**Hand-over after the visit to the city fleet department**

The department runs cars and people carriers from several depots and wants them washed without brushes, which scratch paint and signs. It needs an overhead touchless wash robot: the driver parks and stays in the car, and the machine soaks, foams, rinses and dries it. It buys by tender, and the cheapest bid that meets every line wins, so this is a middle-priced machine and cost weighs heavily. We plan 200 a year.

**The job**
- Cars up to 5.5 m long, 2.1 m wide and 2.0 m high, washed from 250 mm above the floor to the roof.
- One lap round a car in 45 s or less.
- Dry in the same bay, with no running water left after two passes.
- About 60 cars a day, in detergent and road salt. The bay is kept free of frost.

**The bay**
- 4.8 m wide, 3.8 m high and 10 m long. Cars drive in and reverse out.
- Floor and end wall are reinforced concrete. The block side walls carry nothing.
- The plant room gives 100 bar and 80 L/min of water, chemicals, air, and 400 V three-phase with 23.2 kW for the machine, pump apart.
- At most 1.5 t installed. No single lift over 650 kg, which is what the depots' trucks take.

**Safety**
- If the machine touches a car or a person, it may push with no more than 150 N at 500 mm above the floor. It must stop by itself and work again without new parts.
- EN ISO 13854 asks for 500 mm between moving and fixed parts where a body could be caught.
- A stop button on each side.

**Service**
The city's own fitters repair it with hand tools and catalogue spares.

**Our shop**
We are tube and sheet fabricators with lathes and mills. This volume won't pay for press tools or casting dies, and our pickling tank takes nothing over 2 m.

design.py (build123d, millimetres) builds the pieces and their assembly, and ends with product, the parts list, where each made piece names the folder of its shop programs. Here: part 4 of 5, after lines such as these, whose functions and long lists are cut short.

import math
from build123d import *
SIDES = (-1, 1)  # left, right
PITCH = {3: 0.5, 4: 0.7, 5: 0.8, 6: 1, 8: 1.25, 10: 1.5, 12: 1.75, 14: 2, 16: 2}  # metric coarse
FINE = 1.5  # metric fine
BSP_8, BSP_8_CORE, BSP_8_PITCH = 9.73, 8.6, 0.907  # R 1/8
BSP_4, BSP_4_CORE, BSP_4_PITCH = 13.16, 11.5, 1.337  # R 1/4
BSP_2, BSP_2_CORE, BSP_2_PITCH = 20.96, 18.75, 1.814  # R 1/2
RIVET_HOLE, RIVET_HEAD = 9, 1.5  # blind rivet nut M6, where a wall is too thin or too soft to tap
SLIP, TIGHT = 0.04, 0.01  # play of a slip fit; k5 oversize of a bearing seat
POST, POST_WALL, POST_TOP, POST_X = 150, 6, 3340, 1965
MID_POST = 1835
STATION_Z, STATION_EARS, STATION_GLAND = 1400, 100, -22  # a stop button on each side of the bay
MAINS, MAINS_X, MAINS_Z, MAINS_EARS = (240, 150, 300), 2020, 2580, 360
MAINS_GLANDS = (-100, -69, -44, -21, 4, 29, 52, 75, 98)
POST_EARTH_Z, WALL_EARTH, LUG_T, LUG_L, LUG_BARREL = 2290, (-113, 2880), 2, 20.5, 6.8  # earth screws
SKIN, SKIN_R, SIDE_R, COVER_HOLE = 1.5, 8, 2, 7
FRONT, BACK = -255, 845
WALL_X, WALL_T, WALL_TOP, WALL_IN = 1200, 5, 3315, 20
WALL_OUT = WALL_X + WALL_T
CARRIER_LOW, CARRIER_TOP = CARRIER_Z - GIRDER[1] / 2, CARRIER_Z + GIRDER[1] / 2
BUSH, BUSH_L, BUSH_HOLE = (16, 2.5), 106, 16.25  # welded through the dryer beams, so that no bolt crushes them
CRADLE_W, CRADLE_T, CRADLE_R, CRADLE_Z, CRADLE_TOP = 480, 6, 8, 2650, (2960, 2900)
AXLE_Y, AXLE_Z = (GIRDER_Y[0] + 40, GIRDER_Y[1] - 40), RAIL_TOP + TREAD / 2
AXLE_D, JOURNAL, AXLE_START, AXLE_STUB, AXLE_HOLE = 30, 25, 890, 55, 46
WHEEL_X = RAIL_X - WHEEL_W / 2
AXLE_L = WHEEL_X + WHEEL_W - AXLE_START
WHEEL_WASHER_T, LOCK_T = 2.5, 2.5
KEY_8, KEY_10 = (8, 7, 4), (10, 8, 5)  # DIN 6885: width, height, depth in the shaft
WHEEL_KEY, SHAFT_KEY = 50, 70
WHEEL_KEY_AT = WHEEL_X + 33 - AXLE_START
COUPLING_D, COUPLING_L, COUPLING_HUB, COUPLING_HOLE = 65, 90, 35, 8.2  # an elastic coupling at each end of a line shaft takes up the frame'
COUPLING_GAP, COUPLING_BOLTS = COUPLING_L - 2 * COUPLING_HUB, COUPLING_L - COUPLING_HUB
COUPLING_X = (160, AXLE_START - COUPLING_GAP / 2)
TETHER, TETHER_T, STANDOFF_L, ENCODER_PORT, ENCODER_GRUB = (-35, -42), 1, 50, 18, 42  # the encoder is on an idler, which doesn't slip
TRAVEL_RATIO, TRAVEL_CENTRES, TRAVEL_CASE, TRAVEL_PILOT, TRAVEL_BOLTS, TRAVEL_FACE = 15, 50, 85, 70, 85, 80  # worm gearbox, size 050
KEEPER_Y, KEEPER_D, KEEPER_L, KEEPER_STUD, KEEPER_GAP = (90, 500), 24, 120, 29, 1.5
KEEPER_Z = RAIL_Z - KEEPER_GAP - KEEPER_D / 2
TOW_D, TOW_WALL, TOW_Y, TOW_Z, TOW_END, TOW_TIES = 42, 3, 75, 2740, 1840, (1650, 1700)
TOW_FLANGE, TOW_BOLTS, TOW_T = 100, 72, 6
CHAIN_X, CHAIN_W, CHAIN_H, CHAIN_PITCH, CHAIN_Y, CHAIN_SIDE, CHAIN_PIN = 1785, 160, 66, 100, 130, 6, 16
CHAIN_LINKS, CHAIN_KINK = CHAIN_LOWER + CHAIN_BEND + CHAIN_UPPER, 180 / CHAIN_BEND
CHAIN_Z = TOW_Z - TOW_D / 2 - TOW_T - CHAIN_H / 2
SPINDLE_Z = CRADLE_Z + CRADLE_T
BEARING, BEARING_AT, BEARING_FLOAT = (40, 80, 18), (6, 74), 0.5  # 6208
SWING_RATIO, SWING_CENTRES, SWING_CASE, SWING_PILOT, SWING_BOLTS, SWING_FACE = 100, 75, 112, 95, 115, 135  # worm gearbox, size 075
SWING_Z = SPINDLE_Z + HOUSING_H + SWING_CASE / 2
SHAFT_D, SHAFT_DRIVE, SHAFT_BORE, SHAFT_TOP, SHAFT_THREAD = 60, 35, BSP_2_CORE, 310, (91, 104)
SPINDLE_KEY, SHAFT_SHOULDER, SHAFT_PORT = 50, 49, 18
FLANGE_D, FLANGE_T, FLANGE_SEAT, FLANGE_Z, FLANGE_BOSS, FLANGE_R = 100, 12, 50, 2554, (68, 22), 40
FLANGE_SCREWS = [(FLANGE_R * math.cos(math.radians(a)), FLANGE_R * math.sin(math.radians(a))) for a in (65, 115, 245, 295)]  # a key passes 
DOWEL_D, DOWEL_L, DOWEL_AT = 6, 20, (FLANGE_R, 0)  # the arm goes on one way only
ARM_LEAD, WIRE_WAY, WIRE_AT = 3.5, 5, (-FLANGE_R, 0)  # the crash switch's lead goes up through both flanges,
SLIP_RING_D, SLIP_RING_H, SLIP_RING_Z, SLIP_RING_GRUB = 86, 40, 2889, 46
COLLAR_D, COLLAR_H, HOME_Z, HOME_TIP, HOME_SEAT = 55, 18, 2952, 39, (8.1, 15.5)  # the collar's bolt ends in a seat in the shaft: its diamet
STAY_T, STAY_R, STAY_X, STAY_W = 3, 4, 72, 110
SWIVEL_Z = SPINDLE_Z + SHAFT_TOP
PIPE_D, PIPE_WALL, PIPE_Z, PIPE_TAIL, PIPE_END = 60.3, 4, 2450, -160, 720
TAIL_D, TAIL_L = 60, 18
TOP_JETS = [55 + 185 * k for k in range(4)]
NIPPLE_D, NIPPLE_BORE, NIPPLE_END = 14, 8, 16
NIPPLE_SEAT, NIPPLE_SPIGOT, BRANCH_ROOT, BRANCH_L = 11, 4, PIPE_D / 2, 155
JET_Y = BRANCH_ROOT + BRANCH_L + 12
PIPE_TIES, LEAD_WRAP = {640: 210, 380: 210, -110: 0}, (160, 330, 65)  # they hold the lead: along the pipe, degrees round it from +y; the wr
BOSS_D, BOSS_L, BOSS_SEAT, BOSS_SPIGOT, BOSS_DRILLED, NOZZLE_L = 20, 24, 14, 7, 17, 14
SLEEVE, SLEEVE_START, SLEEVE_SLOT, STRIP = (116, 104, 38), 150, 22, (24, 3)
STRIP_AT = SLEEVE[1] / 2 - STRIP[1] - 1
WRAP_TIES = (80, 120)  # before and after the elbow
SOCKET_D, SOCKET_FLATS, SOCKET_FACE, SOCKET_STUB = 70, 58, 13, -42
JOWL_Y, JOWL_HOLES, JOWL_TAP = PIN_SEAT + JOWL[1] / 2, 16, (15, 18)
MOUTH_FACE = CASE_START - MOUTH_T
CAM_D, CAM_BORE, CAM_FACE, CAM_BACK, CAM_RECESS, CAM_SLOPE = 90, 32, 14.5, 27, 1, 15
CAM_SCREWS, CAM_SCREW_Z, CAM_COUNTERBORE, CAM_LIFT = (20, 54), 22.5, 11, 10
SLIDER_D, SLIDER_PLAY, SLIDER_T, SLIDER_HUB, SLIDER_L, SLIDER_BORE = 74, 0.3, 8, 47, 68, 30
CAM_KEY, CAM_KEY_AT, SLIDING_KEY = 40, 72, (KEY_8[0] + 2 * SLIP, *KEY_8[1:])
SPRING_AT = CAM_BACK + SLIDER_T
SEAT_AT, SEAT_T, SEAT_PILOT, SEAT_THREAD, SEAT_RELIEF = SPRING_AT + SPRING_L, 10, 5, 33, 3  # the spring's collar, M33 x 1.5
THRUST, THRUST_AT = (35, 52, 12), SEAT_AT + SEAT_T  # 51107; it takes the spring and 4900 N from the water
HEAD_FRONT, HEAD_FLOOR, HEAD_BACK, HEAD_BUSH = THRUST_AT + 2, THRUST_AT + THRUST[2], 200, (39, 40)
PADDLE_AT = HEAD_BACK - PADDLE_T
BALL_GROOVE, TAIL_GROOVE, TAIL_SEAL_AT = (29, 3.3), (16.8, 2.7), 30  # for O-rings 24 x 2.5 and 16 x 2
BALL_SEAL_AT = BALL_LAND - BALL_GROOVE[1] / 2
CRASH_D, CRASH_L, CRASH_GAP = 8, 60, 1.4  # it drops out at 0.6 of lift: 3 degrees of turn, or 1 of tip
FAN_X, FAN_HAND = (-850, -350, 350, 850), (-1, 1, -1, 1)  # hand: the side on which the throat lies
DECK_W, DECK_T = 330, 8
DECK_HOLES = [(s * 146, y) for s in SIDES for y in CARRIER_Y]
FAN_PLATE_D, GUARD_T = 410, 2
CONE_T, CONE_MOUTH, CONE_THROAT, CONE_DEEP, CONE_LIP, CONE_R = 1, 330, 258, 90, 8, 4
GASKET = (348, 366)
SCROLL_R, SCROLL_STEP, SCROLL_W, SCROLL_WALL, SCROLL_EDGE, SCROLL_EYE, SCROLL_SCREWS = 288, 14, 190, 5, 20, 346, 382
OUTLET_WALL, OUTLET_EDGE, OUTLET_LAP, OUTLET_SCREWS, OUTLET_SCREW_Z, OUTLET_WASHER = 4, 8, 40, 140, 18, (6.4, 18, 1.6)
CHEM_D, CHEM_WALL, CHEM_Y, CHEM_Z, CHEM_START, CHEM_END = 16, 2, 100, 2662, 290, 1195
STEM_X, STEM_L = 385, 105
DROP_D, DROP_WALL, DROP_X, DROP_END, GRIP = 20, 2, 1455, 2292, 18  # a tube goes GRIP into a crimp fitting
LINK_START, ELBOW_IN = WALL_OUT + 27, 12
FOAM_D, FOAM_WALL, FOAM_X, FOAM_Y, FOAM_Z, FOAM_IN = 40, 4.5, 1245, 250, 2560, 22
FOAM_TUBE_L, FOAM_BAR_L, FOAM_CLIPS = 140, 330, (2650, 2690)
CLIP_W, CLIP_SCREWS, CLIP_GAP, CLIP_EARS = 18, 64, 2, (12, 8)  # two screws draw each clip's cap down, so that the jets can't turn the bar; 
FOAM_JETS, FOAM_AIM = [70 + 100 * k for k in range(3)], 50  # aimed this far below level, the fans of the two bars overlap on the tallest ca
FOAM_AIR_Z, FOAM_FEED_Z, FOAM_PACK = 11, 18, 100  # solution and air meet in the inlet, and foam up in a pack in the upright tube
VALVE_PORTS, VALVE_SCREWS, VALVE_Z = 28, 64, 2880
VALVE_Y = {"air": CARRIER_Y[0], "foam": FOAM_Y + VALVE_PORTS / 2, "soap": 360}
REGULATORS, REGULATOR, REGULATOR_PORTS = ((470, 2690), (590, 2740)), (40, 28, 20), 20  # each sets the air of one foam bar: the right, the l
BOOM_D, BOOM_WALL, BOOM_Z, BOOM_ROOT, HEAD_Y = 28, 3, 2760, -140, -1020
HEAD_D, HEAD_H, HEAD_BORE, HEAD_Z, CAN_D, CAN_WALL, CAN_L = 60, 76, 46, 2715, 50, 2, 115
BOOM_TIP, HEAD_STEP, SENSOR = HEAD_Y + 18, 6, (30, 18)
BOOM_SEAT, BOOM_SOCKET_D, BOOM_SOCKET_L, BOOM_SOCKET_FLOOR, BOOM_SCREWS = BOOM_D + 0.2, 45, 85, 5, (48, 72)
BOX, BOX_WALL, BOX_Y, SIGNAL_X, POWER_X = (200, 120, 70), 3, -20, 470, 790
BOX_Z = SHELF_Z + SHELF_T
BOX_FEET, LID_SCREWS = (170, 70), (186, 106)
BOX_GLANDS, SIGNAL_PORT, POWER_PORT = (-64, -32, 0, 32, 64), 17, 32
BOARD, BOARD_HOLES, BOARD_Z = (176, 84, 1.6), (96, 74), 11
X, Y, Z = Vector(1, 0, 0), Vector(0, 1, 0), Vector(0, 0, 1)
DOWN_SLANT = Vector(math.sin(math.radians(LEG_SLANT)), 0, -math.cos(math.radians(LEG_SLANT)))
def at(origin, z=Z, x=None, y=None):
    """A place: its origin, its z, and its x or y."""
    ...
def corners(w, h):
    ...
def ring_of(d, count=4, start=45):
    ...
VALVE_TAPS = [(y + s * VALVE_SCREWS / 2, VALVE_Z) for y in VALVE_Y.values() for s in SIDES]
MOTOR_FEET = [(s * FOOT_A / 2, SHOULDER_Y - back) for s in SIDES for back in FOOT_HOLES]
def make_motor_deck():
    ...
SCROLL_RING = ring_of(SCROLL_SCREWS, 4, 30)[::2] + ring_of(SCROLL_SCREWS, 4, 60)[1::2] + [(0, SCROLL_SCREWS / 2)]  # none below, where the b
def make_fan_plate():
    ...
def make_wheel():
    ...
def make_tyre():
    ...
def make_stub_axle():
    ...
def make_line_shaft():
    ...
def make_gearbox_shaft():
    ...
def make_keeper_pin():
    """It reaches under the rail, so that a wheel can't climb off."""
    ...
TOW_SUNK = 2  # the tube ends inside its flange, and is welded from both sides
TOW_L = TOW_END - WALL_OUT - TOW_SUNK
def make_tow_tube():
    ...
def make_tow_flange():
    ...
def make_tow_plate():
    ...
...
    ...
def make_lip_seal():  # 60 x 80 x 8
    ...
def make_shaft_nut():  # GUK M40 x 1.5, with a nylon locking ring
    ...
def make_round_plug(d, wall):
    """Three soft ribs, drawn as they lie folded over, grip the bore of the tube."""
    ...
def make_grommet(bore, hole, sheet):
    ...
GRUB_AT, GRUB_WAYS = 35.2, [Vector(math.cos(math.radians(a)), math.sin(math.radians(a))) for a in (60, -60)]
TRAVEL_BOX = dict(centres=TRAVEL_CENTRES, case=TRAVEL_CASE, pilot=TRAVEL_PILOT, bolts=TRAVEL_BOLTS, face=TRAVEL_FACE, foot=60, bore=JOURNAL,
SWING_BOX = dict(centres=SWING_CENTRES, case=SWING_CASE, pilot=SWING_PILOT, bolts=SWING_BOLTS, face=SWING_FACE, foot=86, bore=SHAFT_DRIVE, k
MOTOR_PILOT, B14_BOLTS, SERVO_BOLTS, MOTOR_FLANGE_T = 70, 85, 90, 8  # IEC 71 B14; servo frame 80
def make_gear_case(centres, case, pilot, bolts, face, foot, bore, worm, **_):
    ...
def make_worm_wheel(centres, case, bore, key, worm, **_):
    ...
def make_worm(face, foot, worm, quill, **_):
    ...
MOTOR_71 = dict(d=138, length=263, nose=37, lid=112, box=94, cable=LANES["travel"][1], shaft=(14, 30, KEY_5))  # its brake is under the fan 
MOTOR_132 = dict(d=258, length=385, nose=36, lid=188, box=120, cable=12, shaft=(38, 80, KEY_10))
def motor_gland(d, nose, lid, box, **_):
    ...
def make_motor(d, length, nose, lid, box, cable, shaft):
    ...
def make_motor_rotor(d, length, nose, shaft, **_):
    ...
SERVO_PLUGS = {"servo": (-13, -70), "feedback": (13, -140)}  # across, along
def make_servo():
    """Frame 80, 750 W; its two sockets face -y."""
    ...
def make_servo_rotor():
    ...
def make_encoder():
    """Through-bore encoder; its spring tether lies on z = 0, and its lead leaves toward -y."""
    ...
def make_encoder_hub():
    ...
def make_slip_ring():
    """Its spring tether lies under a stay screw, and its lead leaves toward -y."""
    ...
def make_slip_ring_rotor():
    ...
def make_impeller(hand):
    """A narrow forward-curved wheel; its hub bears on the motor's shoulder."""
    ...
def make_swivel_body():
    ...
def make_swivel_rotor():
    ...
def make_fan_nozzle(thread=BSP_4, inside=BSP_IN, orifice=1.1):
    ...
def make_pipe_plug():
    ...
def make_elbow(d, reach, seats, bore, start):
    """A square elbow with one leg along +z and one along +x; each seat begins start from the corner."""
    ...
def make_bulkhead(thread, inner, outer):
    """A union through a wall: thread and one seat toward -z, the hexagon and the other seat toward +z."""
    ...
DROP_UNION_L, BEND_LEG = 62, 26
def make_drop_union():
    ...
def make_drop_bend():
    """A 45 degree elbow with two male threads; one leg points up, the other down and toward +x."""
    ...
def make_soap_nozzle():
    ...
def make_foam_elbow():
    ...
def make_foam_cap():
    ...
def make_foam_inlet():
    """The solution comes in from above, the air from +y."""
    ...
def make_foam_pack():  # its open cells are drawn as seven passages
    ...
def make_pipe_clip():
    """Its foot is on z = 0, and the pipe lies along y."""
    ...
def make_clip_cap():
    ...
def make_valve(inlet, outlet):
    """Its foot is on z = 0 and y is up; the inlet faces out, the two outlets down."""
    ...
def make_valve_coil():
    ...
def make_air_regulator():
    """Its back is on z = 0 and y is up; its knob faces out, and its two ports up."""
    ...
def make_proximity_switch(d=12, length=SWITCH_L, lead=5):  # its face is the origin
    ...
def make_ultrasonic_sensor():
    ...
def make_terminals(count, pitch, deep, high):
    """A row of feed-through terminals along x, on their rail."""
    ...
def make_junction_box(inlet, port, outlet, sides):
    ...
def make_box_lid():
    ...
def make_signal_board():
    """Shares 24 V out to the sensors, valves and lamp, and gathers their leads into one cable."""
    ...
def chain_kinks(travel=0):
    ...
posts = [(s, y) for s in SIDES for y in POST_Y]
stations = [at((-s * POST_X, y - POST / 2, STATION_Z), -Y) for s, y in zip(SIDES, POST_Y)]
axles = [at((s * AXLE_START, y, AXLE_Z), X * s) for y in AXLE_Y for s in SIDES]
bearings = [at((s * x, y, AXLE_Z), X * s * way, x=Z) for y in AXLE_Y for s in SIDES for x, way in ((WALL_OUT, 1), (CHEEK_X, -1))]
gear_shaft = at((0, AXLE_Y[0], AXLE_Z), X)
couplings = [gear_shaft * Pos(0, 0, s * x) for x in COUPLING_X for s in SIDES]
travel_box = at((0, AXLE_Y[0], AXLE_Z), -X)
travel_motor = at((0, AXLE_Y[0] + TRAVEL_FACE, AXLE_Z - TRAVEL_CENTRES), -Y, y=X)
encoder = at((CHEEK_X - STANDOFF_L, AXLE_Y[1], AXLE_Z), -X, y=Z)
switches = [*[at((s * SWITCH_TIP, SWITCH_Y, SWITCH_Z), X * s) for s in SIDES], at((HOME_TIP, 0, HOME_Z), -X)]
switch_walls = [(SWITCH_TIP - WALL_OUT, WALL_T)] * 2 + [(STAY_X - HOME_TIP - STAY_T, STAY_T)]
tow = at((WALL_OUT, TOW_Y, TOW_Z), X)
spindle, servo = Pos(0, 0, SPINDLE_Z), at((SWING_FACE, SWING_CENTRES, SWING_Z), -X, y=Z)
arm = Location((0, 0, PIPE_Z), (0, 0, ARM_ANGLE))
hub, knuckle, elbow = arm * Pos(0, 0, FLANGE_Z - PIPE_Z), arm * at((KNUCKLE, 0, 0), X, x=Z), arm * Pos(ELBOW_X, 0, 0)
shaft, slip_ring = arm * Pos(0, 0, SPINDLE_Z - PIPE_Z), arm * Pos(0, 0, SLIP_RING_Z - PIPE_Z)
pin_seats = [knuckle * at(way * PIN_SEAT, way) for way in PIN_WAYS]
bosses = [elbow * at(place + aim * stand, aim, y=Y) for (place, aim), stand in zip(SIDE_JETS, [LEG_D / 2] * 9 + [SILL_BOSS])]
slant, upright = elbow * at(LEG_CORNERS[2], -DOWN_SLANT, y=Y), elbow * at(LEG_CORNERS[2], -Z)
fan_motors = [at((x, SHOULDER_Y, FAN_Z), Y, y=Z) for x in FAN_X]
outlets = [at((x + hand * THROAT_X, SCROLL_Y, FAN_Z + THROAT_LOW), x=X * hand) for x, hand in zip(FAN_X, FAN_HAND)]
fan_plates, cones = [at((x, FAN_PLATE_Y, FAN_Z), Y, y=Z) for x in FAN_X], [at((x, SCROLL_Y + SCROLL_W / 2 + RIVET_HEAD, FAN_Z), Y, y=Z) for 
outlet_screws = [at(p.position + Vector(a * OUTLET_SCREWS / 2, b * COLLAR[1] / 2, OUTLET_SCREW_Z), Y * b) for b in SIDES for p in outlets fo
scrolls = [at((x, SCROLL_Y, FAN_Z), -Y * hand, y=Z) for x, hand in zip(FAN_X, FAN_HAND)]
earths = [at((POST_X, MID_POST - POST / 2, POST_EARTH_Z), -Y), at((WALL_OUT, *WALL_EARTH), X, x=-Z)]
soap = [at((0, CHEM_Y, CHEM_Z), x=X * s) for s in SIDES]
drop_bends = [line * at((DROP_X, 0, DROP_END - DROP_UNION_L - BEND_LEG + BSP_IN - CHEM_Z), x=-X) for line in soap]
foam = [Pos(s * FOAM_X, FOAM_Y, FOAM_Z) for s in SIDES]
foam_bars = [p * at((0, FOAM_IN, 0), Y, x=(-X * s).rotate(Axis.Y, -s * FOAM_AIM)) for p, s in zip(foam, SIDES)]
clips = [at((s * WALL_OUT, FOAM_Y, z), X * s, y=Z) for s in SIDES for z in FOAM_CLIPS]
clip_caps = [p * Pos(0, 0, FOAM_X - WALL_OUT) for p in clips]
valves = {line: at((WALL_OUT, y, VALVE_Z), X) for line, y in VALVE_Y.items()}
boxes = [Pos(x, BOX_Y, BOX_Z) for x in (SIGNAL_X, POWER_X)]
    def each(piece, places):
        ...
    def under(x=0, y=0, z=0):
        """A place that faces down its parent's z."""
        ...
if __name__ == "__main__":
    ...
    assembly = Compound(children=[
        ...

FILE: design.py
        *each(make_stub_axle(), axles),  # Stub axle
        *each(make_key(KEY_8, WHEEL_KEY), [p * at((JOURNAL / 2 - KEY_8[2], 0, WHEEL_KEY_AT), X, x=Z) for p in axles]),  # Wheel key
        *each(make_wheel(), [p * Pos(0, 0, WHEEL_X - AXLE_START) for p in axles]),  # Wheel
        *each(make_tyre(), [p * Pos(0, 0, WHEEL_X - AXLE_START) for p in axles]),  # Tyre
        *each(make_washer(10.5, 40, WHEEL_WASHER_T), [p * Pos(0, 0, AXLE_L) for p in axles]),  # Wheel washer
        *each(make_lock_washer(10.2, 16, LOCK_T), [p * Pos(0, 0, AXLE_L + WHEEL_WASHER_T) for p in axles]),  # Wheel lock washer
        *each(make_cap_screw(10, 25), [p * Pos(0, 0, AXLE_L + WHEEL_WASHER_T + LOCK_T) for p in axles]),  # Wheel screw
        gear_shaft * make_gearbox_shaft(),  # Gearbox shaft-1
        gear_shaft * at((JOURNAL / 2 - KEY_8[2], 0, 0), X, x=Z) * make_key(KEY_8, SHAFT_KEY),  # Gearbox key-1
        *each(make_line_shaft(), [gear_shaft * Pos(0, 0, s * sum(COUPLING_X) / 2) for s in SIDES]),  # Line shaft
        *each(make_coupling(), couplings),  # Coupling
        *each(make_bolt(8, 80), [p * at((COUPLING_D / 2, 0, s * COUPLING_BOLTS / 2), X) for p in couplings for s in SIDES]),  # Coupling bolt
        *each(make_nut(8), [p * at((-COUPLING_D / 2, 0, s * COUPLING_BOLTS / 2), -X) for p in couplings for s in SIDES]),  # Coupling nut
        travel_box * make_gear_case(**TRAVEL_BOX),  # Travel gearbox-1
        travel_box * make_worm_wheel(**TRAVEL_BOX),  # Travel worm wheel-1
        at((0, AXLE_Y[0], AXLE_Z - TRAVEL_CENTRES), Y, x=-Z) * make_worm(**TRAVEL_BOX),  # Travel worm-1
        *each(make_cap_screw(8, 16), [travel_box * Pos(x, y, TRAVEL_CASE / 2 + WALL_T) for x, y in ring_of(TRAVEL_BOLTS)]),  # Gearbox screw
        travel_motor * make_motor(**MOTOR_71),  # Travel motor-1
        travel_motor * make_motor_rotor(**MOTOR_71),  # Travel rotor-1
        *each(make_bolt(6, 16), [travel_motor * Pos(x, y, MOTOR_FLANGE_T) for x, y in ring_of(B14_BOLTS)]),  # Travel motor bolt
        encoder * make_encoder(),  # Travel encoder-1
        encoder * make_encoder_hub(),  # Encoder hub-1
        encoder * at((0, (JOURNAL - SLIP) / 2 + 6, ENCODER_GRUB), Y) * make_set_screw(6, 6),  # Encoder grub screw-1
        encoder * Pos(*TETHER, -STANDOFF_L) * make_standoff(),  # Encoder standoff-1
        encoder * Pos(*TETHER, TETHER_T) * make_cap_screw(6, 10),  # Encoder screw-1
        *each(make_keeper_pin(), [at((s * WALL_OUT, y, KEEPER_Z), X * s) for s in SIDES for y in KEEPER_Y]),  # Keeper pin
        *each(make_nut(16), [at((s * WALL_X, y, KEEPER_Z), -X * s) for s in SIDES for y in KEEPER_Y]),  # Keeper nut
        *each(make_proximity_switch(), switches),  # Proximity switch
        *each(make_thin_nut(12, 18, 6), [p * side for p, (back, t) in zip(switches, switch_walls) for side in (Pos(0, 0, -back), under(z=-back - t))]),  # Switch nut
        tow * make_tow_flange(),  # Tow flange-1
        tow * Pos(0, 0, TOW_SUNK) * make_tow_tube(),  # Tow tube-1
        tow * Pos(0, 0, TOW_SUNK + TOW_L) * make_round_plug(TOW_D, TOW_WALL),  # Tow plug-1
        Pos(CHAIN_X, TOW_Y, CHAIN_Z + CHAIN_H / 2) * make_tow_plate(),  # Tow plate-1
        *each(make_pipe_tie(TOW_D, 9), [at((x, TOW_Y, TOW_Z), X) for x in TOW_TIES]),  # Tow tie
        *each(make_cap_screw(8, 25), [tow * Pos(x, y, TOW_T) for x, y in corners(TOW_BOLTS, TOW_BOLTS)]),  # Tow screw
        *each(make_nut(8), [tow * under(x, y, -WALL_T) for x, y in corners(TOW_BOLTS, TOW_BOLTS)]),  # Tow nut

        spindle * make_bearing_housing(),  # Bearing housing-1
        *each(make_bearing_outer(), [spindle * Pos(0, 0, z) for z in BEARING_AT]),  # Shaft bearing outer
        *each(make_bearing_inner(), [spindle * Pos(0, 0, z) for z in BEARING_AT]),  # Shaft bearing inner
        spindle * Pos(0, 0, BEARING_AT[0] + BEARING[2]) * make_bearing_spacer(),  # Bearing spacer-1
        spindle * Pos(0, 0, 1 - CRADLE_T) * make_lip_seal(),  # Lip seal-1
        shaft * make_hollow_shaft(),  # Hollow shaft-1
        hub * make_shaft_flange(),  # Shaft flange-1
        hub * Pos(*DOWEL_AT, FLANGE_T - DOWEL_L) * make_dowel(),  # Hub dowel-1
        spindle * Pos(0, 0, BEARING_AT[1] + BEARING[2]) * make_shaft_nut(),  # Shaft nut-1
        shaft * at((SHAFT_DRIVE / 2 - KEY_10[2], 0, SWING_Z - SPINDLE_Z), X, x=Z) * make_key(KEY_10, SPINDLE_KEY),  # Shaft key-1
        Pos(0, 0, SWING_Z) * make_gear_case(**SWING_BOX),  # Swing gearbox-1
        shaft * Pos(0, 0, SWING_Z - SPINDLE_Z) * make_worm_wheel(**SWING_BOX),  # Swing worm wheel-1
        at((0, SWING_CENTRES, SWING_Z), X, x=-Y) * make_worm(**SWING_BOX),  # Swing worm-1
        *each(make_cap_screw(8, 130), [under(x, y, CRADLE_Z) for x, y in ring_of(SWING_BOLTS)]),  # Housing screw
        servo * make_servo(),  # Swing servo-1
        servo * make_servo_rotor(),  # Swing rotor-1
        *each(make_cap_screw(5, 20), [servo * under(x, y, -MOTOR_FLANGE_T) for x, y in ring_of(SERVO_BOLTS)]),  # Servo screw
        Pos(0, 0, SLIP_RING_Z) * make_slip_ring(),  # Slip ring-1
        slip_ring * make_slip_ring_rotor(),  # Slip ring rotor-1
        slip_ring * at(((SHAFT_DRIVE - SLIP) / 2 + 6, 0, SLIP_RING_GRUB), X) * make_set_screw(6, 6),  # Slip ring screw-1
        arm * at((0, 0, HOME_Z - PIPE_Z), x=-X) * make_home_collar(),  # Home collar-1
        arm * at((-HOME_SEAT[1] - 16, 0, HOME_Z - PIPE_Z), -X) * make_bolt(8, 16),  # Collar bolt-1
        Pos(0, 0, STAY_Z) * make_swivel_stay(),  # Swivel stay-1
        *each(make_cap_screw(8, 16), [Pos(x, y, STAY_Z + STAY_T + t) for (x, y), t in zip(ring_of(SWING_BOLTS)[::3], (TETHER_T, 0))]),  # Stay screw
        Pos(0, 0, SWIVEL_Z) * make_swivel_body(),  # Swivel body-1
        Pos(0, 0, SWIVEL_Z) * make_swivel_rotor(),  # Swivel rotor-1

        hub * make_arm_hub(),  # Arm hub-1
        *each(make_cap_screw(8, 25), [hub * under(x, y, -FLANGE_T) for x, y in FLANGE_SCREWS]),  # Hub screw
        spindle * Pos(0, 0, SHAFT_SEAL_AT) * make_o_ring(27, 3),  # O ring-1
        arm * make_top_pipe(),  # Top pipe-1
        arm * at((PIPE_TAIL, 0, 0), -X) * make_tail_cap(),  # Tail cap-1
        arm * at((PIPE_TAIL - TAIL_L, 0, 0), -X) * make_pipe_plug(),  # Pipe plug-1
        *each(make_branch(), [arm * at((x, BRANCH_ROOT, 0), Y) for x in TOP_JETS]),  # Branch

        *each(make_elbow(20, 22, (BSP_4, BSP_4), NIPPLE_BORE, 9), [arm * at((x, JET_Y, 0), -Z, x=-Y) for x in TOP_JETS]),  # Jet elbow
        *each(make_fan_nozzle(), [*[arm * under(x, JET_Y, -22) for x in TOP_JETS], *[bosses[k] * Pos(0, 0, BOSS_L) for k in (0, 3, 4, 5, 6, 7)]]),  # Jet nozzle
        *each(make_fan_nozzle(), [bosses[k] * Pos(0, 0, BOSS_L) for k in (1, 2, 8)]),  # Wide nozzle
        bosses[-1] * Pos(0, 0, BOSS_L) * make_fan_nozzle(),  # Sill nozzle-1
        *each(make_pipe_tie(PIPE_D, lead=ARM_LEAD), [arm * at((x, 0, 0), X, x=Y.rotate(Axis.X, angle)) for x, angle in PIPE_TIES.items()]),  # Pipe tie
        arm * at((LEAD_WRAP[0], 0, 0), X, x=Y.rotate(Axis.X, LEAD_WRAP[1])) * make_pipe_tie(PIPE_D, LEAD_WRAP[2], ARM_LEAD),  # Lead wrap-1
        knuckle * make_knuckle_socket(),  # Knuckle socket-1
        knuckle * Pos(0, 0, BALL_SEAL_AT) * make_o_ring(24, 2.5),  # Ball seal-1
        *each(make_knuckle_pin(), [knuckle * at(way * SOCKET_FLATS / 2, way) for way in PIN_WAYS]),  # Knuckle pin
        *each(make_pin_bush(), pin_seats),  # Pin bush
        *each(make_knuckle_roller(), pin_seats[:2]),  # Knuckle roller
        *each(make_knuckle_cheek(), [knuckle * at((0, s * JOWL_Y, 0), x=X * s) for s in SIDES]),  # Knuckle cheek
        knuckle * Pos(0, 0, MOUTH_FACE) * make_knuckle_plate(),  # Knuckle plate-1
        *each(make_cap_screw(6, 20), [knuckle * under(x, y, MOUTH_FACE) for x, y in JOWL_SCREWS]),  # Cheek screw
        knuckle * Pos(*CRASH_AT, CAM_FACE - CRASH_GAP) * make_proximity_switch(CRASH_D, CRASH_L, ARM_LEAD),  # Crash switch-1
        knuckle * under(*CRASH_AT, MOUTH_FACE) * make_thin_nut(CRASH_D, 13, 4),  # Crash switch nut-1
        knuckle * make_knuckle_case(),  # Knuckle case-1
        knuckle * make_knuckle_head(),  # Knuckle head-1
        knuckle * Pos(0, 0, HEAD_FLOOR + 1) * make_washer(THRUST[0] + SLIP, *HEAD_BUSH),  # Head bush-1
        *each(make_bolt(8, 200), [knuckle * under(x, y, MOUTH_FACE) for x, y in CASE_BOLTS]),  # Case bolt
        knuckle * Pos(0, 0, THRUST_AT) * make_thrust_seat(),  # Thrust seat-1
        knuckle * Pos(0, 0, THRUST_AT) * make_thrust_race(),  # Thrust race-1
        knuckle * make_knuckle_pivot(),  # Knuckle pivot-1
        knuckle * Pos(0, 0, PADDLE_AT) * make_stop_paddle(),  # Stop paddle-1
        knuckle * Pos(0, 0, SEAT_AT) * make_spring_collar(),  # Spring collar-1
        knuckle * Pos(0, 0, SPRING_AT) * make_knuckle_spring(),  # Knuckle spring-1
        knuckle * at((SLIDER_BORE / 2 - KEY_8[2], 0, CAM_KEY_AT), X, x=Z) * make_key(KEY_8, CAM_KEY),  # Cam key-1
        knuckle * Pos(0, 0, CAM_BACK) * make_cam_slider(),  # Cam slider-1
        knuckle * make_knuckle_cam(),  # Knuckle cam-1
        *each(make_cap_screw(6, 12), [knuckle * under(x, y, CAM_SCREW_Z) for x, y in corners(*CAM_SCREWS)]),  # Cam screw
        knuckle * make_ball_nipple(),  # Ball nipple-1
        knuckle * Pos(0, 0, TAIL_SEAL_AT) * make_o_ring(16, 2),  # Nipple seal-1
        elbow * make_leg_pipe(),  # Leg pipe-1
        elbow * Pos(LEG_CORNERS[3]) * make_leg_plug(),  # Leg plug-1
        *each(make_nozzle_boss(), bosses),  # Nozzle boss
        elbow * at((0, 0, 0), -Y) * make_elbow_wrap(),  # Elbow wrap-1
        elbow * at((0, 0, 0), Y) * make_elbow_wrap_left(),  # Elbow wrap left-1
        *each(make_wrap_tie(), [elbow * at(way * reach, way, y=Y) for way, reach in zip((-X, DOWN_SLANT), WRAP_TIES)]),  # Wrap tie
        slant * make_slant_sleeve(),  # Slant sleeve-1
        upright * make_upright_sleeve(),  # Upright sleeve-1
        *each(make_slant_strip(), [slant * Pos(0, s * (STRIP_AT + STRIP[1] / 2), 0) for s in SIDES]),  # Slant strip
        *each(make_upright_strip(), [upright * Pos(0, -s * (STRIP_AT + STRIP[1] / 2), 0) for s in SIDES]),  # Upright strip

        *each(make_motor_deck(), [Pos(x, 0, CARRIER_TOP) for x in FAN_X]),  # Motor deck
        *each(make_bolt(10, 130), [Pos(x + a, y, CARRIER_TOP + DECK_T) for x in FAN_X for a, y in DECK_HOLES]),  # Deck bolt
        *each(make_nut(10), [under(x + a, y, CARRIER_TOP - BUSH_L) for x in FAN_X for a, y in DECK_HOLES]),  # Deck nut
        *each(make_fan_plate(), fan_plates),  # Fan plate
        *each(make_motor(**MOTOR_132), fan_motors),  # Dryer motor
        *each(make_motor_rotor(**MOTOR_132), fan_motors),  # Dryer rotor
        *each(make_bolt(10, 40), [under(x + a, y, CARRIER_TOP) for x in FAN_X for a, y in MOTOR_FEET]),  # Foot bolt
        *each(make_nut(10), [Pos(x + a, y, CARRIER_TOP + DECK_T + 16) for x in FAN_X for a, y in MOTOR_FEET]),  # Foot nut
        *each(make_impeller(-1), fan_motors[::2]),  # Left impeller
        *each(make_impeller(1), fan_motors[1::2]),  # Right impeller
        *each(make_washer(13, 50, 8), [p * Pos(0, 0, 81) for p in fan_motors]),  # Impeller washer
        *each(make_lock_washer(12.2, 18, LOCK_T), [p * Pos(0, 0, 89) for p in fan_motors]),  # Impeller lock washer
        *each(make_cap_screw(12, 30), [p * Pos(0, 0, 89 + LOCK_T) for p in fan_motors]),  # Impeller screw
        *each(make_scroll(), scrolls),  # Scroll
        *each(make_rivet_nut(), [p * at((x, y, s * SCROLL_W / 2), Z * s) for p in scrolls for s in SIDES for x, y in SCROLL_HOLES]),  # Scroll nut
        *each(make_washer(*GASKET, RIVET_HEAD + 0.5), [*[p * Pos(0, 0, WALL_T) for p in fan_plates], *[p * under() for p in cones]]),  # Scroll gasket
        *each(make_inlet_cone(), [p * Pos(0, 0, CONE_T - CONE_DEEP) for p in cones]),  # Inlet cone
        *each(make_inlet_guard(), [p * Pos(0, 0, CONE_T) for p in cones]),  # Inlet guard
        *each(make_button_screw(6, 25), [p * under(x, y) for p in fan_plates for x, y in SCROLL_RING]),  # Scroll screw
        *each(make_button_screw(6, 25), [p * Pos(x, y, CONE_T + GUARD_T) for p in cones for x, y in SCROLL_RING]),  # Guard screw
        *each(make_outlet_guard(), outlets),  # Outlet guard
        *each(make_side_outlet(), outlets[::3]),  # Side outlet
        *each(make_roof_outlet(), outlets[1:3]),  # Roof outlet
        *each(make_washer(*OUTLET_WASHER), outlet_screws),  # Outlet washer
        *each(make_button_screw(6, 25), [p * Pos(0, 0, OUTLET_WASHER[2]) for p in outlet_screws]),  # Outlet screw

        *each(make_chemical_pipe(), [line * at((CHEM_START, 0, 0), X) for line in soap]),  # Chemical pipe
        *each(make_nozzle_stem(), [line * under(STEM_X, 0, -CHEM_D / 2) for line in soap]),  # Nozzle stem
        *each(make_elbow(22, ELBOW_IN + GRIP, (CHEM_D, 10.4), 8, ELBOW_IN), [at((s * (CHEM_START - ELBOW_IN), CHEM_Y, CHEM_Z), X * s) for s in SIDES]),  # Feed elbow
        *each(make_bulkhead(24, CHEM_D, DROP_D), [line * at((WALL_OUT, 0, 0), X) for line in soap]),  # Wall union
        *each(make_link_tube(), [line * at((LINK_START, 0, 0), X) for line in soap]),  # Link tube
        *each(make_elbow(25, ELBOW_IN + GRIP, (DROP_D, DROP_D), 14, ELBOW_IN), [line * at((DROP_X, 0, 0), -Z, x=-X) for line in soap]),  # Drop elbow
        *each(make_drop_tube(), [line * under(DROP_X, 0, -ELBOW_IN) for line in soap]),  # Drop tube
        *each(make_drop_union(), [line * under(DROP_X, 0, DROP_END - CHEM_Z) for line in soap]),  # Drop union
        *each(make_drop_bend(), drop_bends),  # Drop bend
        *each(make_soap_nozzle(), [*[line * under(STEM_X, 0, -CHEM_D / 2 - STEM_L) for line in soap], *[p * at((X - Z).normalized() * BEND_LEG, (X - Z).normalized(), y=Y) for p in drop_bends]]),  # Soap nozzle
        *each(make_foam_tube(), [p * Pos(0, 0, FOAM_IN) for p in foam]),  # Foam tube
        *each(make_foam_pack(), [p * Pos(0, 0, FOAM_IN + (FOAM_TUBE_L - FOAM_PACK) / 2) for p in foam]),  # Foam pack
        *each(make_foam_inlet(), [p * Pos(0, 0, FOAM_IN + FOAM_TUBE_L) for p in foam]),  # Foam inlet
        *each(make_foam_elbow(), [p * at((0, 0, 0), x=Y) for p in foam]),  # Foam elbow
        *each(make_foam_bar(), foam_bars),  # Foam bar
        *each(make_fan_nozzle(BSP_8, 6, 2), [p * at((FOAM_D / 2, 0, z), X) for p in foam_bars for z in FOAM_JETS]),  # Foam nozzle
        *each(make_foam_cap(), [p * at((0, FOAM_IN + FOAM_BAR_L, 0), Y) for p in foam]),  # Foam cap
        *each(make_pipe_clip(), clips),  # Pipe clip
        *each(make_cap_screw(5, 12), [p * Pos(0, 0, 6) for p in clips]),  # Clip screw
        *each(make_clip_cap(), clip_caps),  # Clip cap
        *each(make_cap_screw(5, 20), [p * Pos(s * CLIP_SCREWS / 2, 0, CLIP_GAP / 2 + CLIP_EARS[1]) for p in clip_caps for s in SIDES]),  # Clamp screw
        valves["air"] * make_valve(8, 8),  # Air valve-1
        *each(make_valve(12, 10), [valves["foam"], valves["soap"]]),  # Valve
        *each(make_valve_coil(), [Pos(FOAM_X, y, VALVE_Z + 18) for y in VALVE_Y.values()]),  # Valve coil
        *each(make_cap_screw(5, 10), [at((WALL_OUT + 4, y, z), X) for y, z in VALVE_TAPS]),  # Valve screw
        *each(make_air_regulator(), [at((WALL_OUT, y, z), X) for y, z in REGULATORS]),  # Air regulator
        *each(make_button_screw(6, 12), [at((WALL_X, y, z), -X) for y, z in REGULATORS]),  # Regulator screw

        at((0, BOOM_ROOT, BOOM_Z), -Y, x=-Z) * make_boom(),  # Boom-1
        *each(make_set_screw(8, 10), [at((BOOM_D / 2 + 10, BOOM_ROOT + BOOM_SOCKET_FLOOR - back, BOOM_Z), X) for back in BOOM_SCREWS]),  # Boom screw
        at((0, FRONT + SKIN, BOOM_Z), -Y) * make_grommet(BOOM_D, BOOM_D + 6, SKIN),  # Boom grommet-1
        Pos(0, HEAD_Y, HEAD_Z) * make_sensor_head(),  # Sensor head-1
        Pos(0, HEAD_Y, HEAD_Z + HEAD_H - HEAD_STEP) * make_sensor_can(),  # Sensor can-1
        Pos(0, HEAD_Y, HEAD_Z + HEAD_H - HEAD_STEP + CAN_L) * make_round_plug(CAN_D, CAN_WALL),  # Can plug-1
        Pos(0, HEAD_Y, HEAD_Z + HEAD_STEP) * make_ultrasonic_sensor(),  # Ultrasonic sensor-1
        boxes[0] * make_junction_box("signals", SIGNAL_PORT, 5, SIDES),  # Signal box-1
        boxes[0] * Pos(0, 0, BOARD_Z) * make_signal_board(),  # Signal board-1
        *each(make_cap_screw(3, 8), [boxes[0] * Pos(x, y, BOARD_Z + BOARD[2]) for x, y in corners(*BOARD_HOLES)]),  # Board screw
        boxes[1] * make_junction_box("dryers", POWER_PORT, 12, (1,)),  # Power box-1
        boxes[1] * Pos(0, 0, BOX_WALL) * make_terminals(18, 8, 70, 46),  # Power terminals-1
        *each(make_cap_screw(4, 8), [p * Pos(x, y, BOX_WALL) for p in boxes for x, y in corners(*BOX_FEET)]),  # Box screw
        *each(make_box_lid(), [p * Pos(0, 0, BOX[2]) for p in boxes]),  # Box lid
        *each(make_cap_screw(4, 12), [p * Pos(x, y, BOX[2] + 4) for p in boxes for x, y in corners(*LID_SCREWS)]),  # Lid screw
    ])

    # ---- Words for the product
    def made(material, finish, *names, **more):
        return {name: {"folder": name.lower().replace(" ", "_"), "material": material, "finish": finish, **more} for name in names}

    def bought(name, material, finish, grams, *threads, **more):
        return {"bought": name, "material": material, "finish": finish, "grams": grams, **({"threads": list(threads)} if threads else {}), **more}

    def standard(size, *names):
        return {name: {"bought": size, "material": "stainless steel 304", "finish": "stainless steel"} for name in names}

    def thread(male, d, z0, z1, place=Location(), pitch=None):
        pitch = pitch or {BSP_8: BSP_8_PITCH, BSP_4: BSP_4_PITCH, BSP_2: BSP_2_PITCH, **PITCH}[d]
        return {"male": male, "d": d, "pitch": pitch, "from": list((place * Pos(0, 0, z0)).position), "to": list((place * Pos(0, 0, z1)).position)}

    def taps(d, z0, z1, points):
        return [thread(False, d, z0, z1, Pos(x, y)) for x, y in points]

    def case_taps(case, bolts, **_):
        return [t for s in SIDES for t in taps(8, s * case / 2, s * (case / 2 - 14), ring_of(bolts))]

    def n(name, first, last=None):
        """Copies 1 to first, or first to last."""
        return [f"{name}-{k}" for k in (range(first, last + 1) if last else range(1, first + 1))]

    def one(*names, k=1):
        return [f"{name}-{k}" for name in names]

    def join(how, *pairs):
        return [[a, b, how] for firsts, seconds in pairs for a in ([firsts] if isinstance(firsts, str) else firsts) for b in ([seconds] if isinstance(seconds, str) else seconds)]

    def paired(count, *names):
        """Each copy with the copy of the same number of the next piece."""
        return [(f"{a}-{k}", f"{b}-{k}") for a, b in zip(names, names[1:]) for k in range(1, count + 1)]

    def put(copies, *moves):
        """The moves lead from its place outward."""
        step = {"put": [copies] if isinstance(copies, str) else copies}
        if len(moves) == 1:
            return {**step, "from": list(moves[0].normalized()), "travel": moves[0].length}
        return {**step, "path": [list(move) for move in moves]} if moves else step

    def aside(name, steps, *moves):
        return [{"group": name, "steps": steps}, put("@" + name, *moves)]

    STEEL, INOX, ZINC, BRIGHT = "mild steel S235", "stainless steel 304", "zinc steel", "stainless steel"
    UCFL, BALL = "wash-down two-bolt bearing UCFL206 with triple lip seals", "sealed stainless ball bearing S6208-2RS, 40 x 80 x 18"
    TRAVEL_GEAR, SWING_GEAR = "worm gearbox size 050, 15:1, hollow shaft 25, input IEC 71 B14", "worm gearbox size 075, 100:1, hollow shaft 35, servo input 19"
    TRAVEL_MOTOR, DRYER_MOTOR = "wash-down three-phase brake motor, frame 71 B14, 400 V 0.37 kW, 1370 rpm, with spring brake 2 N m and thermal protector", "wash-down three-phase motor, frame 132S B3, 400 V 5.5 kW, 2910 rpm"
    SERVO, ENCODER = "AC servo motor frame 80, 230 V 750 W, 3000 rpm, 2.39 N m, with encoder", "through-bore incremental encoder 24 V, bore 25, 1024 lines"
    SWIVEL, VALVE = "high-pressure rotary union R 1/2, 250 bar, PTFE seals, with hose end", "solenoid valve 2/2, 24 V 8 W, with check valve and push-in ports"
    MAINS_BOX, POWER_BOX = "steel terminal enclosure 240 x 300 x 150 with two-tier terminals, isolator, glands and socket", "junction box 200 x 120 x 70 with 32 A terminals and glands"
    STATION, SLIP_RING = "emergency stop station, two NC contacts, 24 V", "sealed through-bore slip ring, bore 35, 4 ways, 24 V 2 A"
    THRUST_BEARING = "stainless thrust ball bearing S51107, 35 x 52 x 12, packed with waterproof grease"
    CHAIN = "energy chain, 42 links of pitch 100, inside 136 x 49, bend radius 160, self-supporting over 3.8 m"
    out, across = (arm * Pos(X)).position - arm.position, (arm * Pos(Y)).position - arm.position
    aims = [(p * Pos(Z)).position - p.position for p in bosses]
    sides = [(1, -X), (2, X)]
    BRACKET_PADS = {1: 1, 2: 2, 3: 4, 4: 5}
    rails = [f"{name}-{k}" for k in (1, 2) for name in ("Rail", "Far rail")]
    pin_ways = [(p.position - knuckle.position).normalized() for p in pin_seats]

    def axle_parts(k):
        return [*one("Stub axle", "Wheel key", "Wheel", "Tyre", "Wheel washer", "Wheel lock washer", "Wheel screw", k=k), *n("Axle bearing ring", 2 * k - 1, 2 * k), *n("Grub screw", 4 * k - 3, 4 * k)]

    def impeller(k):
        return f"{'Left' if k % 2 else 'Right'} impeller-{(k + 1) // 2}"

    def post_steps(k):
        steps = [put(f"Base plate-{k}"), put(f"Post-{k}", Z * 50), put(f"Post cap-{k}", Z * 50), put(f"Post pad-{k}", -X * posts[k - 1][0] * 50)]
        return aside(f"post {k}", steps + [put(one("Tray arm", "Hose plate"), -X * 50)] * (k == 4), X * posts[k - 1][0] * 300)

    def bracket_steps(k):
        return aside(f"bracket {k}", [put(f"Rail bracket-{k}"), put(f"Beam plate-{k}", X * posts[k - 1][0] * 50), put([f"Gusset-{k}", f"Rail pad-{BRACKET_PADS[k]}"], Y * 100)], Y * 300)

    def tie_steps(k):
        return aside(f"tie {k}", [put(f"Tie beam-{k}"), put([f"Tie foot-{k}", f"Tie foot-{k + 2}"], -Z * 50), put(f"Beam plug-{k}", -X * 40), put(f"Beam plug-{k + 2}", X * 40)], Z * 200)

    def rail_steps(k, way):
        return aside(f"rail {k}", [put(f"Rail-{k}"), put(f"Far rail-{k}", Z * 150), put(n("Rail cleat", 3 * k - 2, 3 * k), way * 50), put(n("End stop", 2 * k - 1, 2 * k), Z * 50), put(f"Rail flag-{k}", -way * 50)], Z * 400)

    def axle_steps(k):
        way, steps = X if k % 2 == 0 else -X, []
        for b, side in ((2 * k - 1, way), (2 * k, -way)):
            steps += [put(one("Axle bearing", "Axle bearing ring", k=b), Z * 200), put(n("Bearing bolt", 2 * b - 1, 2 * b), side * 60), put(n("Bearing nut", 2 * b - 1, 2 * b), -side * 40)]
        grubs = [put(f"Grub screw-{2 * b + g + 1}", ((bearings[b] * Pos(GRUB_WAYS[g])).position - bearings[b].position) * 20) for b in (2 * k - 2, 2 * k - 1) for g in (0, 1)]
        return [*steps, put(f"Stub axle-{k}", way * 400), *grubs, put(f"Wheel key-{k}", Y * 30), *aside(f"wheel {k}", [put(f"Wheel-{k}"), {"put": [f"Tyre-{k}"], "in_place": "poured"}], way * 120),
                *[put(copy, way * 120) for copy in one("Wheel washer", "Wheel lock washer", "Wheel screw", k=k)]]

    def dryer_steps(k):
        return aside(f"dryer {k}", [
            put(f"Motor deck-{k}"), put(f"Fan plate-{k}", Y * 50), put(f"Scroll gasket-{k}", Y * 20), put(one("Dryer motor", "Dryer rotor", k=k), -Y * 450), put(n("Foot bolt", 4 * k - 3, 4 * k), -Z * 60), put(n("Foot nut", 4 * k - 3, 4 * k - 2), Z * 17, -X * 100), put(n("Foot nut", 4 * k - 1, 4 * k), Z * 17, X * 100),
            *aside(f"scroll {k}", [put(f"Scroll-{k}"), *[put(n("Scroll nut", 14 * k - back, 14 * k - back + 6), Y * s * FAN_HAND[k - 1] * 30) for back, s in ((13, 1), (6, -1))]], Y * 120),
            put(n("Scroll screw", 5 * k - 4, 5 * k), -Y * 40), *[put(copy, Y * 250) for copy in (impeller(k), *one("Impeller washer", "Impeller lock washer", "Impeller screw", k=k))],
            *aside(f"cone {k}", [put(f"Inlet cone-{k}"), put(f"Scroll gasket-{k + 4}", -Y * 100)], Y * 120), put(f"Inlet guard-{k}", Y * 30), put(n("Guard screw", 5 * k - 4, 5 * k), Y * 40)], Z * 700)

    def soap_steps(k, way):
        return [put(f"Wall union-{k}", way * 50), put(f"Union nut-{k + 1}", -way * 40),
                *aside(f"soap pipe {k}", [put(f"Chemical pipe-{k}"), put(f"Nozzle stem-{k}", -Z * 30), put(f"Feed elbow-{k}", -way * 30), put(f"Soap nozzle-{k}", -Z * 30)], -way * 20, -Y * 60, -Z * 200),
                put(f"Link tube-{k}", way * 40), put(f"Drop elbow-{k}", way * 40), *[put(copy, -Z * 40) for copy in one("Drop tube", "Drop union", "Drop bend", k=k)], put(f"Soap nozzle-{k + 2}", (-way - Z) * 30),
                put(n("Pipe clip", 2 * k - 1, 2 * k), way * 40), put(n("Clip screw", 2 * k - 1, 2 * k), way * 90),
                *aside(f"foam outlet {k}", [put(f"Foam elbow-{k}"), put(f"Foam tube-{k}", Z * 50), put(f"Foam pack-{k}", Z * 150), put(f"Foam bar-{k}", Y * 50), put(f"Foam cap-{k}", Y * 50),
                                            put(n("Foam nozzle", 3 * k - 2, 3 * k), foam_bars[k - 1].x_axis.direction * 20)], -Z * 200), put(f"Foam inlet-{k}", Z * 40),
                *[step for c in (2 * k, 2 * k - 1) for step in (put(f"Clip cap-{c}", way * 40), put(n("Clamp screw", 2 * c - 1, 2 * c), way * 40))]]

    def pin_steps(k, carried):
        way = pin_ways[k - 1]
        return [*aside(f"bushed {k}", [put(carried), put(f"Pin bush-{k}", -way * 20)], way * 60), put(f"Knuckle pin-{k}", way * 40)]

    def port(k, side):
        """The first two points of a lead from the signal board."""
        return [(SIGNAL_X + BOX_GLANDS[k], BOX_Y + side * reach, BOX_Z + SIGNAL_PORT) for reach in (BOARD[1] / 2 - 1, (100, 115, 108, 101, 94)[k] if side > 0 else (94, 100, 106, 112, 100)[k])]

    def past(point, x):
        return (x, *point[1:])

    travel_gland = (travel_motor * Pos(motor_gland(**MOTOR_71))).position
    fan_glands = [(p * Pos(motor_gland(**MOTOR_132))).position for p in fan_motors[::-1]]
    plugs = {line: (servo * Pos(x, -53, z)).position for line, (x, z) in SERVO_PLUGS.items()}
    lugs = [(p * Pos(LUG_L, 0, LUG_BARREL / 2 + 0.2)).position for p in earths]
    encoder_port, ring_port = (encoder * Pos(0, -35, ENCODER_PORT)).position, Vector(0, -47, SLIP_RING_Z + SLIP_RING_H / 2)
    LOW, AIR_Z, POWER_Z, SIGNAL_Z, BLUE, GREEN_YELLOW = 2705, 2812, BOX_Z + POWER_PORT, BOX_Z + SIGNAL_PORT, "#2f6fd0 plastic", "#8fb021 plastic"
    mains_y = MID_POST - POST / 2 - MAINS[1] / 2
    stop_ports = [(p * Pos(STATION_GLAND, 38, 32)).position for p in stations]
    air_out, air_in = [[Vector(WALL_OUT + REGULATOR[2] / 2, y + s * REGULATOR_PORTS / 2, z + 9) for y, z in REGULATORS] for s in SIDES]

    def into_mains(k, x, y, low):
        """Down past the mains box, under it, and up into a gland."""
        return [(x, y, low), (MAINS_X + MAINS_GLANDS[k], y, low), (MAINS_X + MAINS_GLANDS[k], mains_y, low + 45), (MAINS_X + MAINS_GLANDS[k], mains_y, MAINS_Z - 85)]

    def to_foam_inlet(s, y, z):
        return (s * FOAM_X, y, FOAM_Z + FOAM_IN + FOAM_TUBE_L + z)

    def bridge_run(start, end, seconds, others):
        count, steps = abs(end - start) // (2 * CHAIN_PITCH), []
        for k in range(1, count + 1):
            before, after = [chain_kinks(start + (end - start) * j / count) for j in (k - 1, k)]
            links = {f"link {j}": b - drawn for j, (a, b, drawn) in enumerate(zip(before, after, chain_kinks()), 1) if min(a, b) < CHAIN_KINK}
            axes = {joint: a + (b - a) * k / count for joint, (a, b) in {"travel": (start, end), **others}.items()}
            steps.append({"move": {**axes, **links}, "seconds": seconds / count, "steady": True})
        return steps

    product = {
        "name": "Touchless car wash gantry robot",
        "yearly": 200,
        "pieces": {
            **made(STEEL, "#55606c paint", "Post", "Post cap", "Tie foot", "Tie beam", "Base plate", "Beam plate", "Gusset", "Cross beam", "Rail bracket", "Tray arm", "Tray cleat", "Hose plate", "Chain tray", "Post pad", "Rail pad", "Rail", "Far rail", "Rail cleat", "End stop", "Rail flag"),
            **made(STEEL, ZINC, "End wall", "Girder", "Dryer beam", "Beam bush", "Sill", "Loom rest", "Side tie", "Axle cheek", "Gearbox plate", "Cradle", "Pipe hanger", "Box shelf", "Boom plate", "Boom socket", "Motor deck", "Fan plate"),
            **made(INOX, "#716474 paint", "Fascia", "Rear fascia", "Fascia end", "Fascia end left", "Upper cover"),
            **made(INOX, "#1c1d1f paint", "Arm hub", "Top pipe", "Tail cap", "Knuckle socket", "Knuckle plate"),
            **made(INOX, BRIGHT, "Keeper pin", "Tow flange", "Tow tube", "Tow plate", "Hollow shaft", "Shaft flange", "Bearing spacer", "Home collar", "Swivel stay", "Branch", "Knuckle pin", "Knuckle pivot", "Stop paddle", "Spring collar",
                   "Leg pipe", "Leg plug", "Nozzle boss", "Inlet cone", "Inlet guard", "Outlet guard", "Chemical pipe", "Nozzle stem", "Boom", "Sensor head", "Sensor can"),
            **made("steel C45", ZINC, "Stub axle", "Gearbox shaft", "Line shaft"),
            **made("aluminium 6061-T6", "aluminium", "Bearing housing", "Knuckle cheek"),
            **made("aluminium 6061-T6", "#1c1d1f paint", "Knuckle case", "Knuckle head"),
            **made("stainless steel 420", BRIGHT, "Knuckle cam", "Knuckle roller"),
            **made("spring steel", ZINC, "Knuckle spring"),
            **made("phosphor bronze", "bronze", "Cam slider", "Ball nipple"),
            **made("TPU", "#e9e4d4 plastic", "Tyre"),
            **made("PA6", "#e9e4d4 plastic", "Wheel"),
            **made("HDPE", "#17181a plastic", "Scroll", "Side outlet", "Roof outlet"),
            **made("foam", "#f0402e plastic", "Slant sleeve", "Upright sleeve"),
            **made("foam", "#1c1d1f plastic", "Elbow wrap", "Elbow wrap left"),
            **made("rubber EPDM", "#3a3033 plastic", "Slant strip", "Upright strip"),
            **made("PA6", "#c8233c plastic", "Link tube", "Drop tube"),
            **made("PVC", "#e6e6e0 plastic", "Foam tube"),
            **made("PVC", "#33373c plastic", "Foam bar"),
            **made("FR4", "green", "Signal board"),
            **standard("ISO4017 M12x25", "Post bolt", "Tie bolt", "Rail bolt"), **standard("ISO4017 M14x40", "Bearing bolt"), **standard("ISO4017 M10x130", "Deck bolt"),
            **standard("ISO4017 M10x40", "Foot bolt"), **standard("ISO4017 M8x200", "Case bolt"), **standard("ISO4017 M8x80", "Coupling bolt"), **standard("ISO4017 M8x16", "Collar bolt"), **standard("ISO4017 M6x16", "Travel motor bolt"),
            **standard("ISO7040 M16", "Keeper nut"), **standard("ISO7040 M14", "Bearing nut"), **standard("ISO7040 M6", "Chain nut", "Earth nut"),
            **standard("ISO7040 M10", "Buffer nut", "Deck nut", "Foot nut"), **standard("ISO7040 M8", "Coupling nut", "Tow nut"), **standard("ISO4035 M12x1", "Switch nut"), **standard("ISO4035 M8x1", "Crash switch nut"),
            **standard("ISO4762 M12x30", "Impeller screw"), **standard("ISO4762 M10x25", "Wheel screw"), **standard("ISO4762 M8x130", "Housing screw"), **standard("ISO4762 M8x25", "Hub screw", "Tow screw"),
            **standard("ISO4762 M8x16", "Gearbox screw", "Stay screw"), **standard("ISO4762 M6x12", "Cam screw"), **standard("ISO4762 M5x12", "Clip screw"),
            **standard("ISO4762 M6x10", "Post screw", "Encoder screw"), **standard("ISO4762 M5x20", "Servo screw", "Clamp screw"), **standard("ISO4762 M5x10", "Valve screw"), **standard("ISO4762 M4x12", "Lid screw"),
            **standard("ISO4762 M4x8", "Box screw"), **standard("ISO4762 M3x8", "Board screw"), **standard("ISO4762 M6x20", "Earth screw", "Cheek screw"),
            **standard("ISO4026 M6x6", "Grub screw", "Encoder grub screw", "Slip ring screw"), **standard("ISO4026 M8x10", "Boom screw"), **standard("ISO2338 6x20", "Hub dowel"),
            **standard("ISO7380 M6x25", "Tray screw", "Scroll screw", "Guard screw", "Outlet screw"), **standard("ISO7380 M6x20", "Fascia screw", "Chain screw"), **standard("ISO7380 M6x12", "Regulator screw"), **standard("ISO7380 M6x10", "Cleat screw"), **standard("ISO7380 M5x8", "Cover screw"),
            **{name: bought("blind rivet nut M6, flat head, sheet 3-5.5, stainless", INOX, BRIGHT, 4.7, thread(False, 6, -10, -16.5)) for name in ("Rivet nut", "Scroll nut")},
            "Rail washer": bought("heavy washer DIN 7349, 13 x 30 x 6", INOX, BRIGHT, 27),
            "Outlet washer": bought("large washer 6.4 x 18 x 1.6", INOX, BRIGHT, 2.8),
            "Earth washer": bought("spring lock washer M6, DIN 7980, square section, 6.1 x 9.9 x 1.6", INOX, BRIGHT, 0.6),
            "Wheel lock washer": bought("spring lock washer M10, DIN 7980, square section, 10.2 x 16 x 2.5", INOX, BRIGHT, 2.3),
            "Impeller lock washer": bought("spring lock washer M12, DIN 7980, square section, 12.2 x 18 x 2.5", INOX, BRIGHT, 2.7),
            "Earth lug": bought("bare ring terminal 10 mm2, M6", "copper", ZINC, 4),
            "Wrap tie": bought("black weatherproof nylon tie, 4.8 wide and 430 long", "PA6", "#1c1d1f plastic", 3, flexible=True),
            "Pipe tie": bought("black weatherproof nylon tie, 4.8 wide and 250 long", "PA6", "#1c1d1f plastic", 1.5, flexible=True),
            "Tow tie": bought("black weatherproof nylon tie, 9 wide and 180 long", "PA6", "#1c1d1f plastic", 2, flexible=True),
            "Lead wrap": bought("self-adhesive rubber tape", "rubber EPDM", "black rubber", 20),
            "Pin bush": bought("flanged bush 16 x 18 x 12, bronze-backed PTFE", "bronze", "bronze", 7),
            "Head bush": bought("wrapped bush 35 x 39 x 40, bronze-backed PTFE", "bronze", "bronze", 75),
            "Thrust race": bought(THRUST_BEARING, "stainless steel 420", BRIGHT, 52),
            "Thrust seat": bought(THRUST_BEARING, "stainless steel 420", BRIGHT, 28),
            "Cam key": bought("parallel key DIN 6885 A 8x7x40, stainless", "stainless steel 316", BRIGHT, 17),
            "Coupling": bought("elastic jaw coupling size 28, 65 x 90, 160 N m, bores 25 H7, cross-drilled", "aluminium", "aluminium", 600),
            "Encoder standoff": bought("hexagon standoff M6 x 50, male and female", INOX, BRIGHT, 33, thread(True, 6, 0, -10), thread(False, 6, STANDOFF_L, STANDOFF_L - 14)),
            "Wheel washer": bought("large washer 10.5 x 40 x 2.5", INOX, BRIGHT, 23),
            "Impeller washer": bought("shaft end washer 13 x 50 x 8", INOX, BRIGHT, 115),
            "Wheel key": bought("parallel key DIN 6885 A 8x7x50", "steel C45", "steel", 21),
            "Gearbox key": bought("parallel key DIN 6885 A 8x7x70", "steel C45", "steel", 30),
            "Shaft key": bought("parallel key DIN 6885 A 10x8x50", "steel C45", "steel", 30),
            "Shaft nut": bought("self-locking bearing nut GUK M40x1.5, stainless", INOX, BRIGHT, 85, thread(False, 40, 0, 12, pitch=FINE)),

            "Union nut": bought("lock nut M24x1.5", INOX, BRIGHT, 15, thread(False, 24, 0, 6, pitch=FINE)),
            "Coupler nut": bought("lock nut M16x1.5", INOX, BRIGHT, 9, thread(False, 16, 0, 5, pitch=FINE)),
            "Anchor": bought("concrete wedge anchor M16 x 145 with nut and washer", INOX, BRIGHT, 108),
            "Beam plug": bought("ribbed tube plug 80 x 80", "LDPE", "black plastic", 40),
            "Can plug": bought("ribbed tube plug, round 50", "LDPE", "grey plastic", 12),
            "Tow plug": bought("ribbed tube plug, round 42", "LDPE", "grey plastic", 9),
            "Buffer": bought("rubber buffer 50 x 50 with stud M10", "rubber", "black rubber", 160, thread(True, 10, 0, -28)),
            "Edge trim": bought("rubber edge trim for 5 mm plate, 510 long", "rubber EPDM", "black rubber", 15),
            "Slot trim": bought("rubber edge trim for 5 mm plate, 500 long", "rubber EPDM", "black rubber", 15),
            "Hanger trim": bought("rubber edge trim for 3 mm plate, 500 long", "rubber EPDM", "black rubber", 12),
            "Wall grommet": bought("rubber grommet 22 x 30", "rubber EPDM", "black rubber", 5),
            "Cradle grommet": bought("rubber grommet 12 x 20", "rubber EPDM", "black rubber", 3),
            "Boom grommet": bought("rubber grommet 28 x 34", "rubber EPDM", "black rubber", 3),
            "O ring": {"bought": "ORING 27x3", "material": "rubber EPDM"},
            "Ball seal": {"bought": "ORING 24x2.5", "material": "rubber NBR 90 Shore A"},
            "Nipple seal": {"bought": "ORING 16x2", "material": "rubber NBR"},
            "Scroll gasket": bought("self-adhesive EPDM foam tape 9 x 2", "foam", "black rubber", 3),
            "Lip seal": bought("rotary shaft seal 60x80x8", "rubber NBR", "black rubber", 30),
            "Axle bearing": bought(UCFL, "cast iron", "#2c3138 paint", 790),
            "Axle bearing ring": bought(UCFL, "bearing steel 100Cr6", "bright steel", 140, *[thread(False, 6, 19.85, 15, at((0, 0, GRUB_AT), way, x=Z)) for way in GRUB_WAYS]),
            "Shaft bearing outer": bought(BALL, "stainless steel 420", BRIGHT, 220),
            "Shaft bearing inner": bought(BALL, "stainless steel 420", BRIGHT, 150),
            "Travel gearbox": bought(TRAVEL_GEAR, "aluminium", "#3d6ea8 paint", 2200, *case_taps(**TRAVEL_BOX)),
            "Travel worm wheel": bought(TRAVEL_GEAR, "bronze", "bronze", 950),
            "Travel worm": bought(TRAVEL_GEAR, "hardened steel", "steel", 350),
            "Swing gearbox": bought(SWING_GEAR, "aluminium", "#3d6ea8 paint", 5200, *case_taps(**SWING_BOX), *[thread(False, 5, SWING_FACE, SWING_FACE - 14, at((0, SWING_CENTRES, 0), X) * Pos(x, y)) for x, y in ring_of(SERVO_BOLTS)]),
            "Swing worm wheel": bought(SWING_GEAR, "bronze", "bronze", 2700),
            "Swing worm": bought(SWING_GEAR, "hardened steel", "steel", 1100),
            "Travel motor": bought(TRAVEL_MOTOR, "aluminium", "grey paint", 4700, *taps(6, 0, -11, ring_of(B14_BOLTS))),
            "Travel rotor": bought(TRAVEL_MOTOR, "steel C45", "steel", 1300),
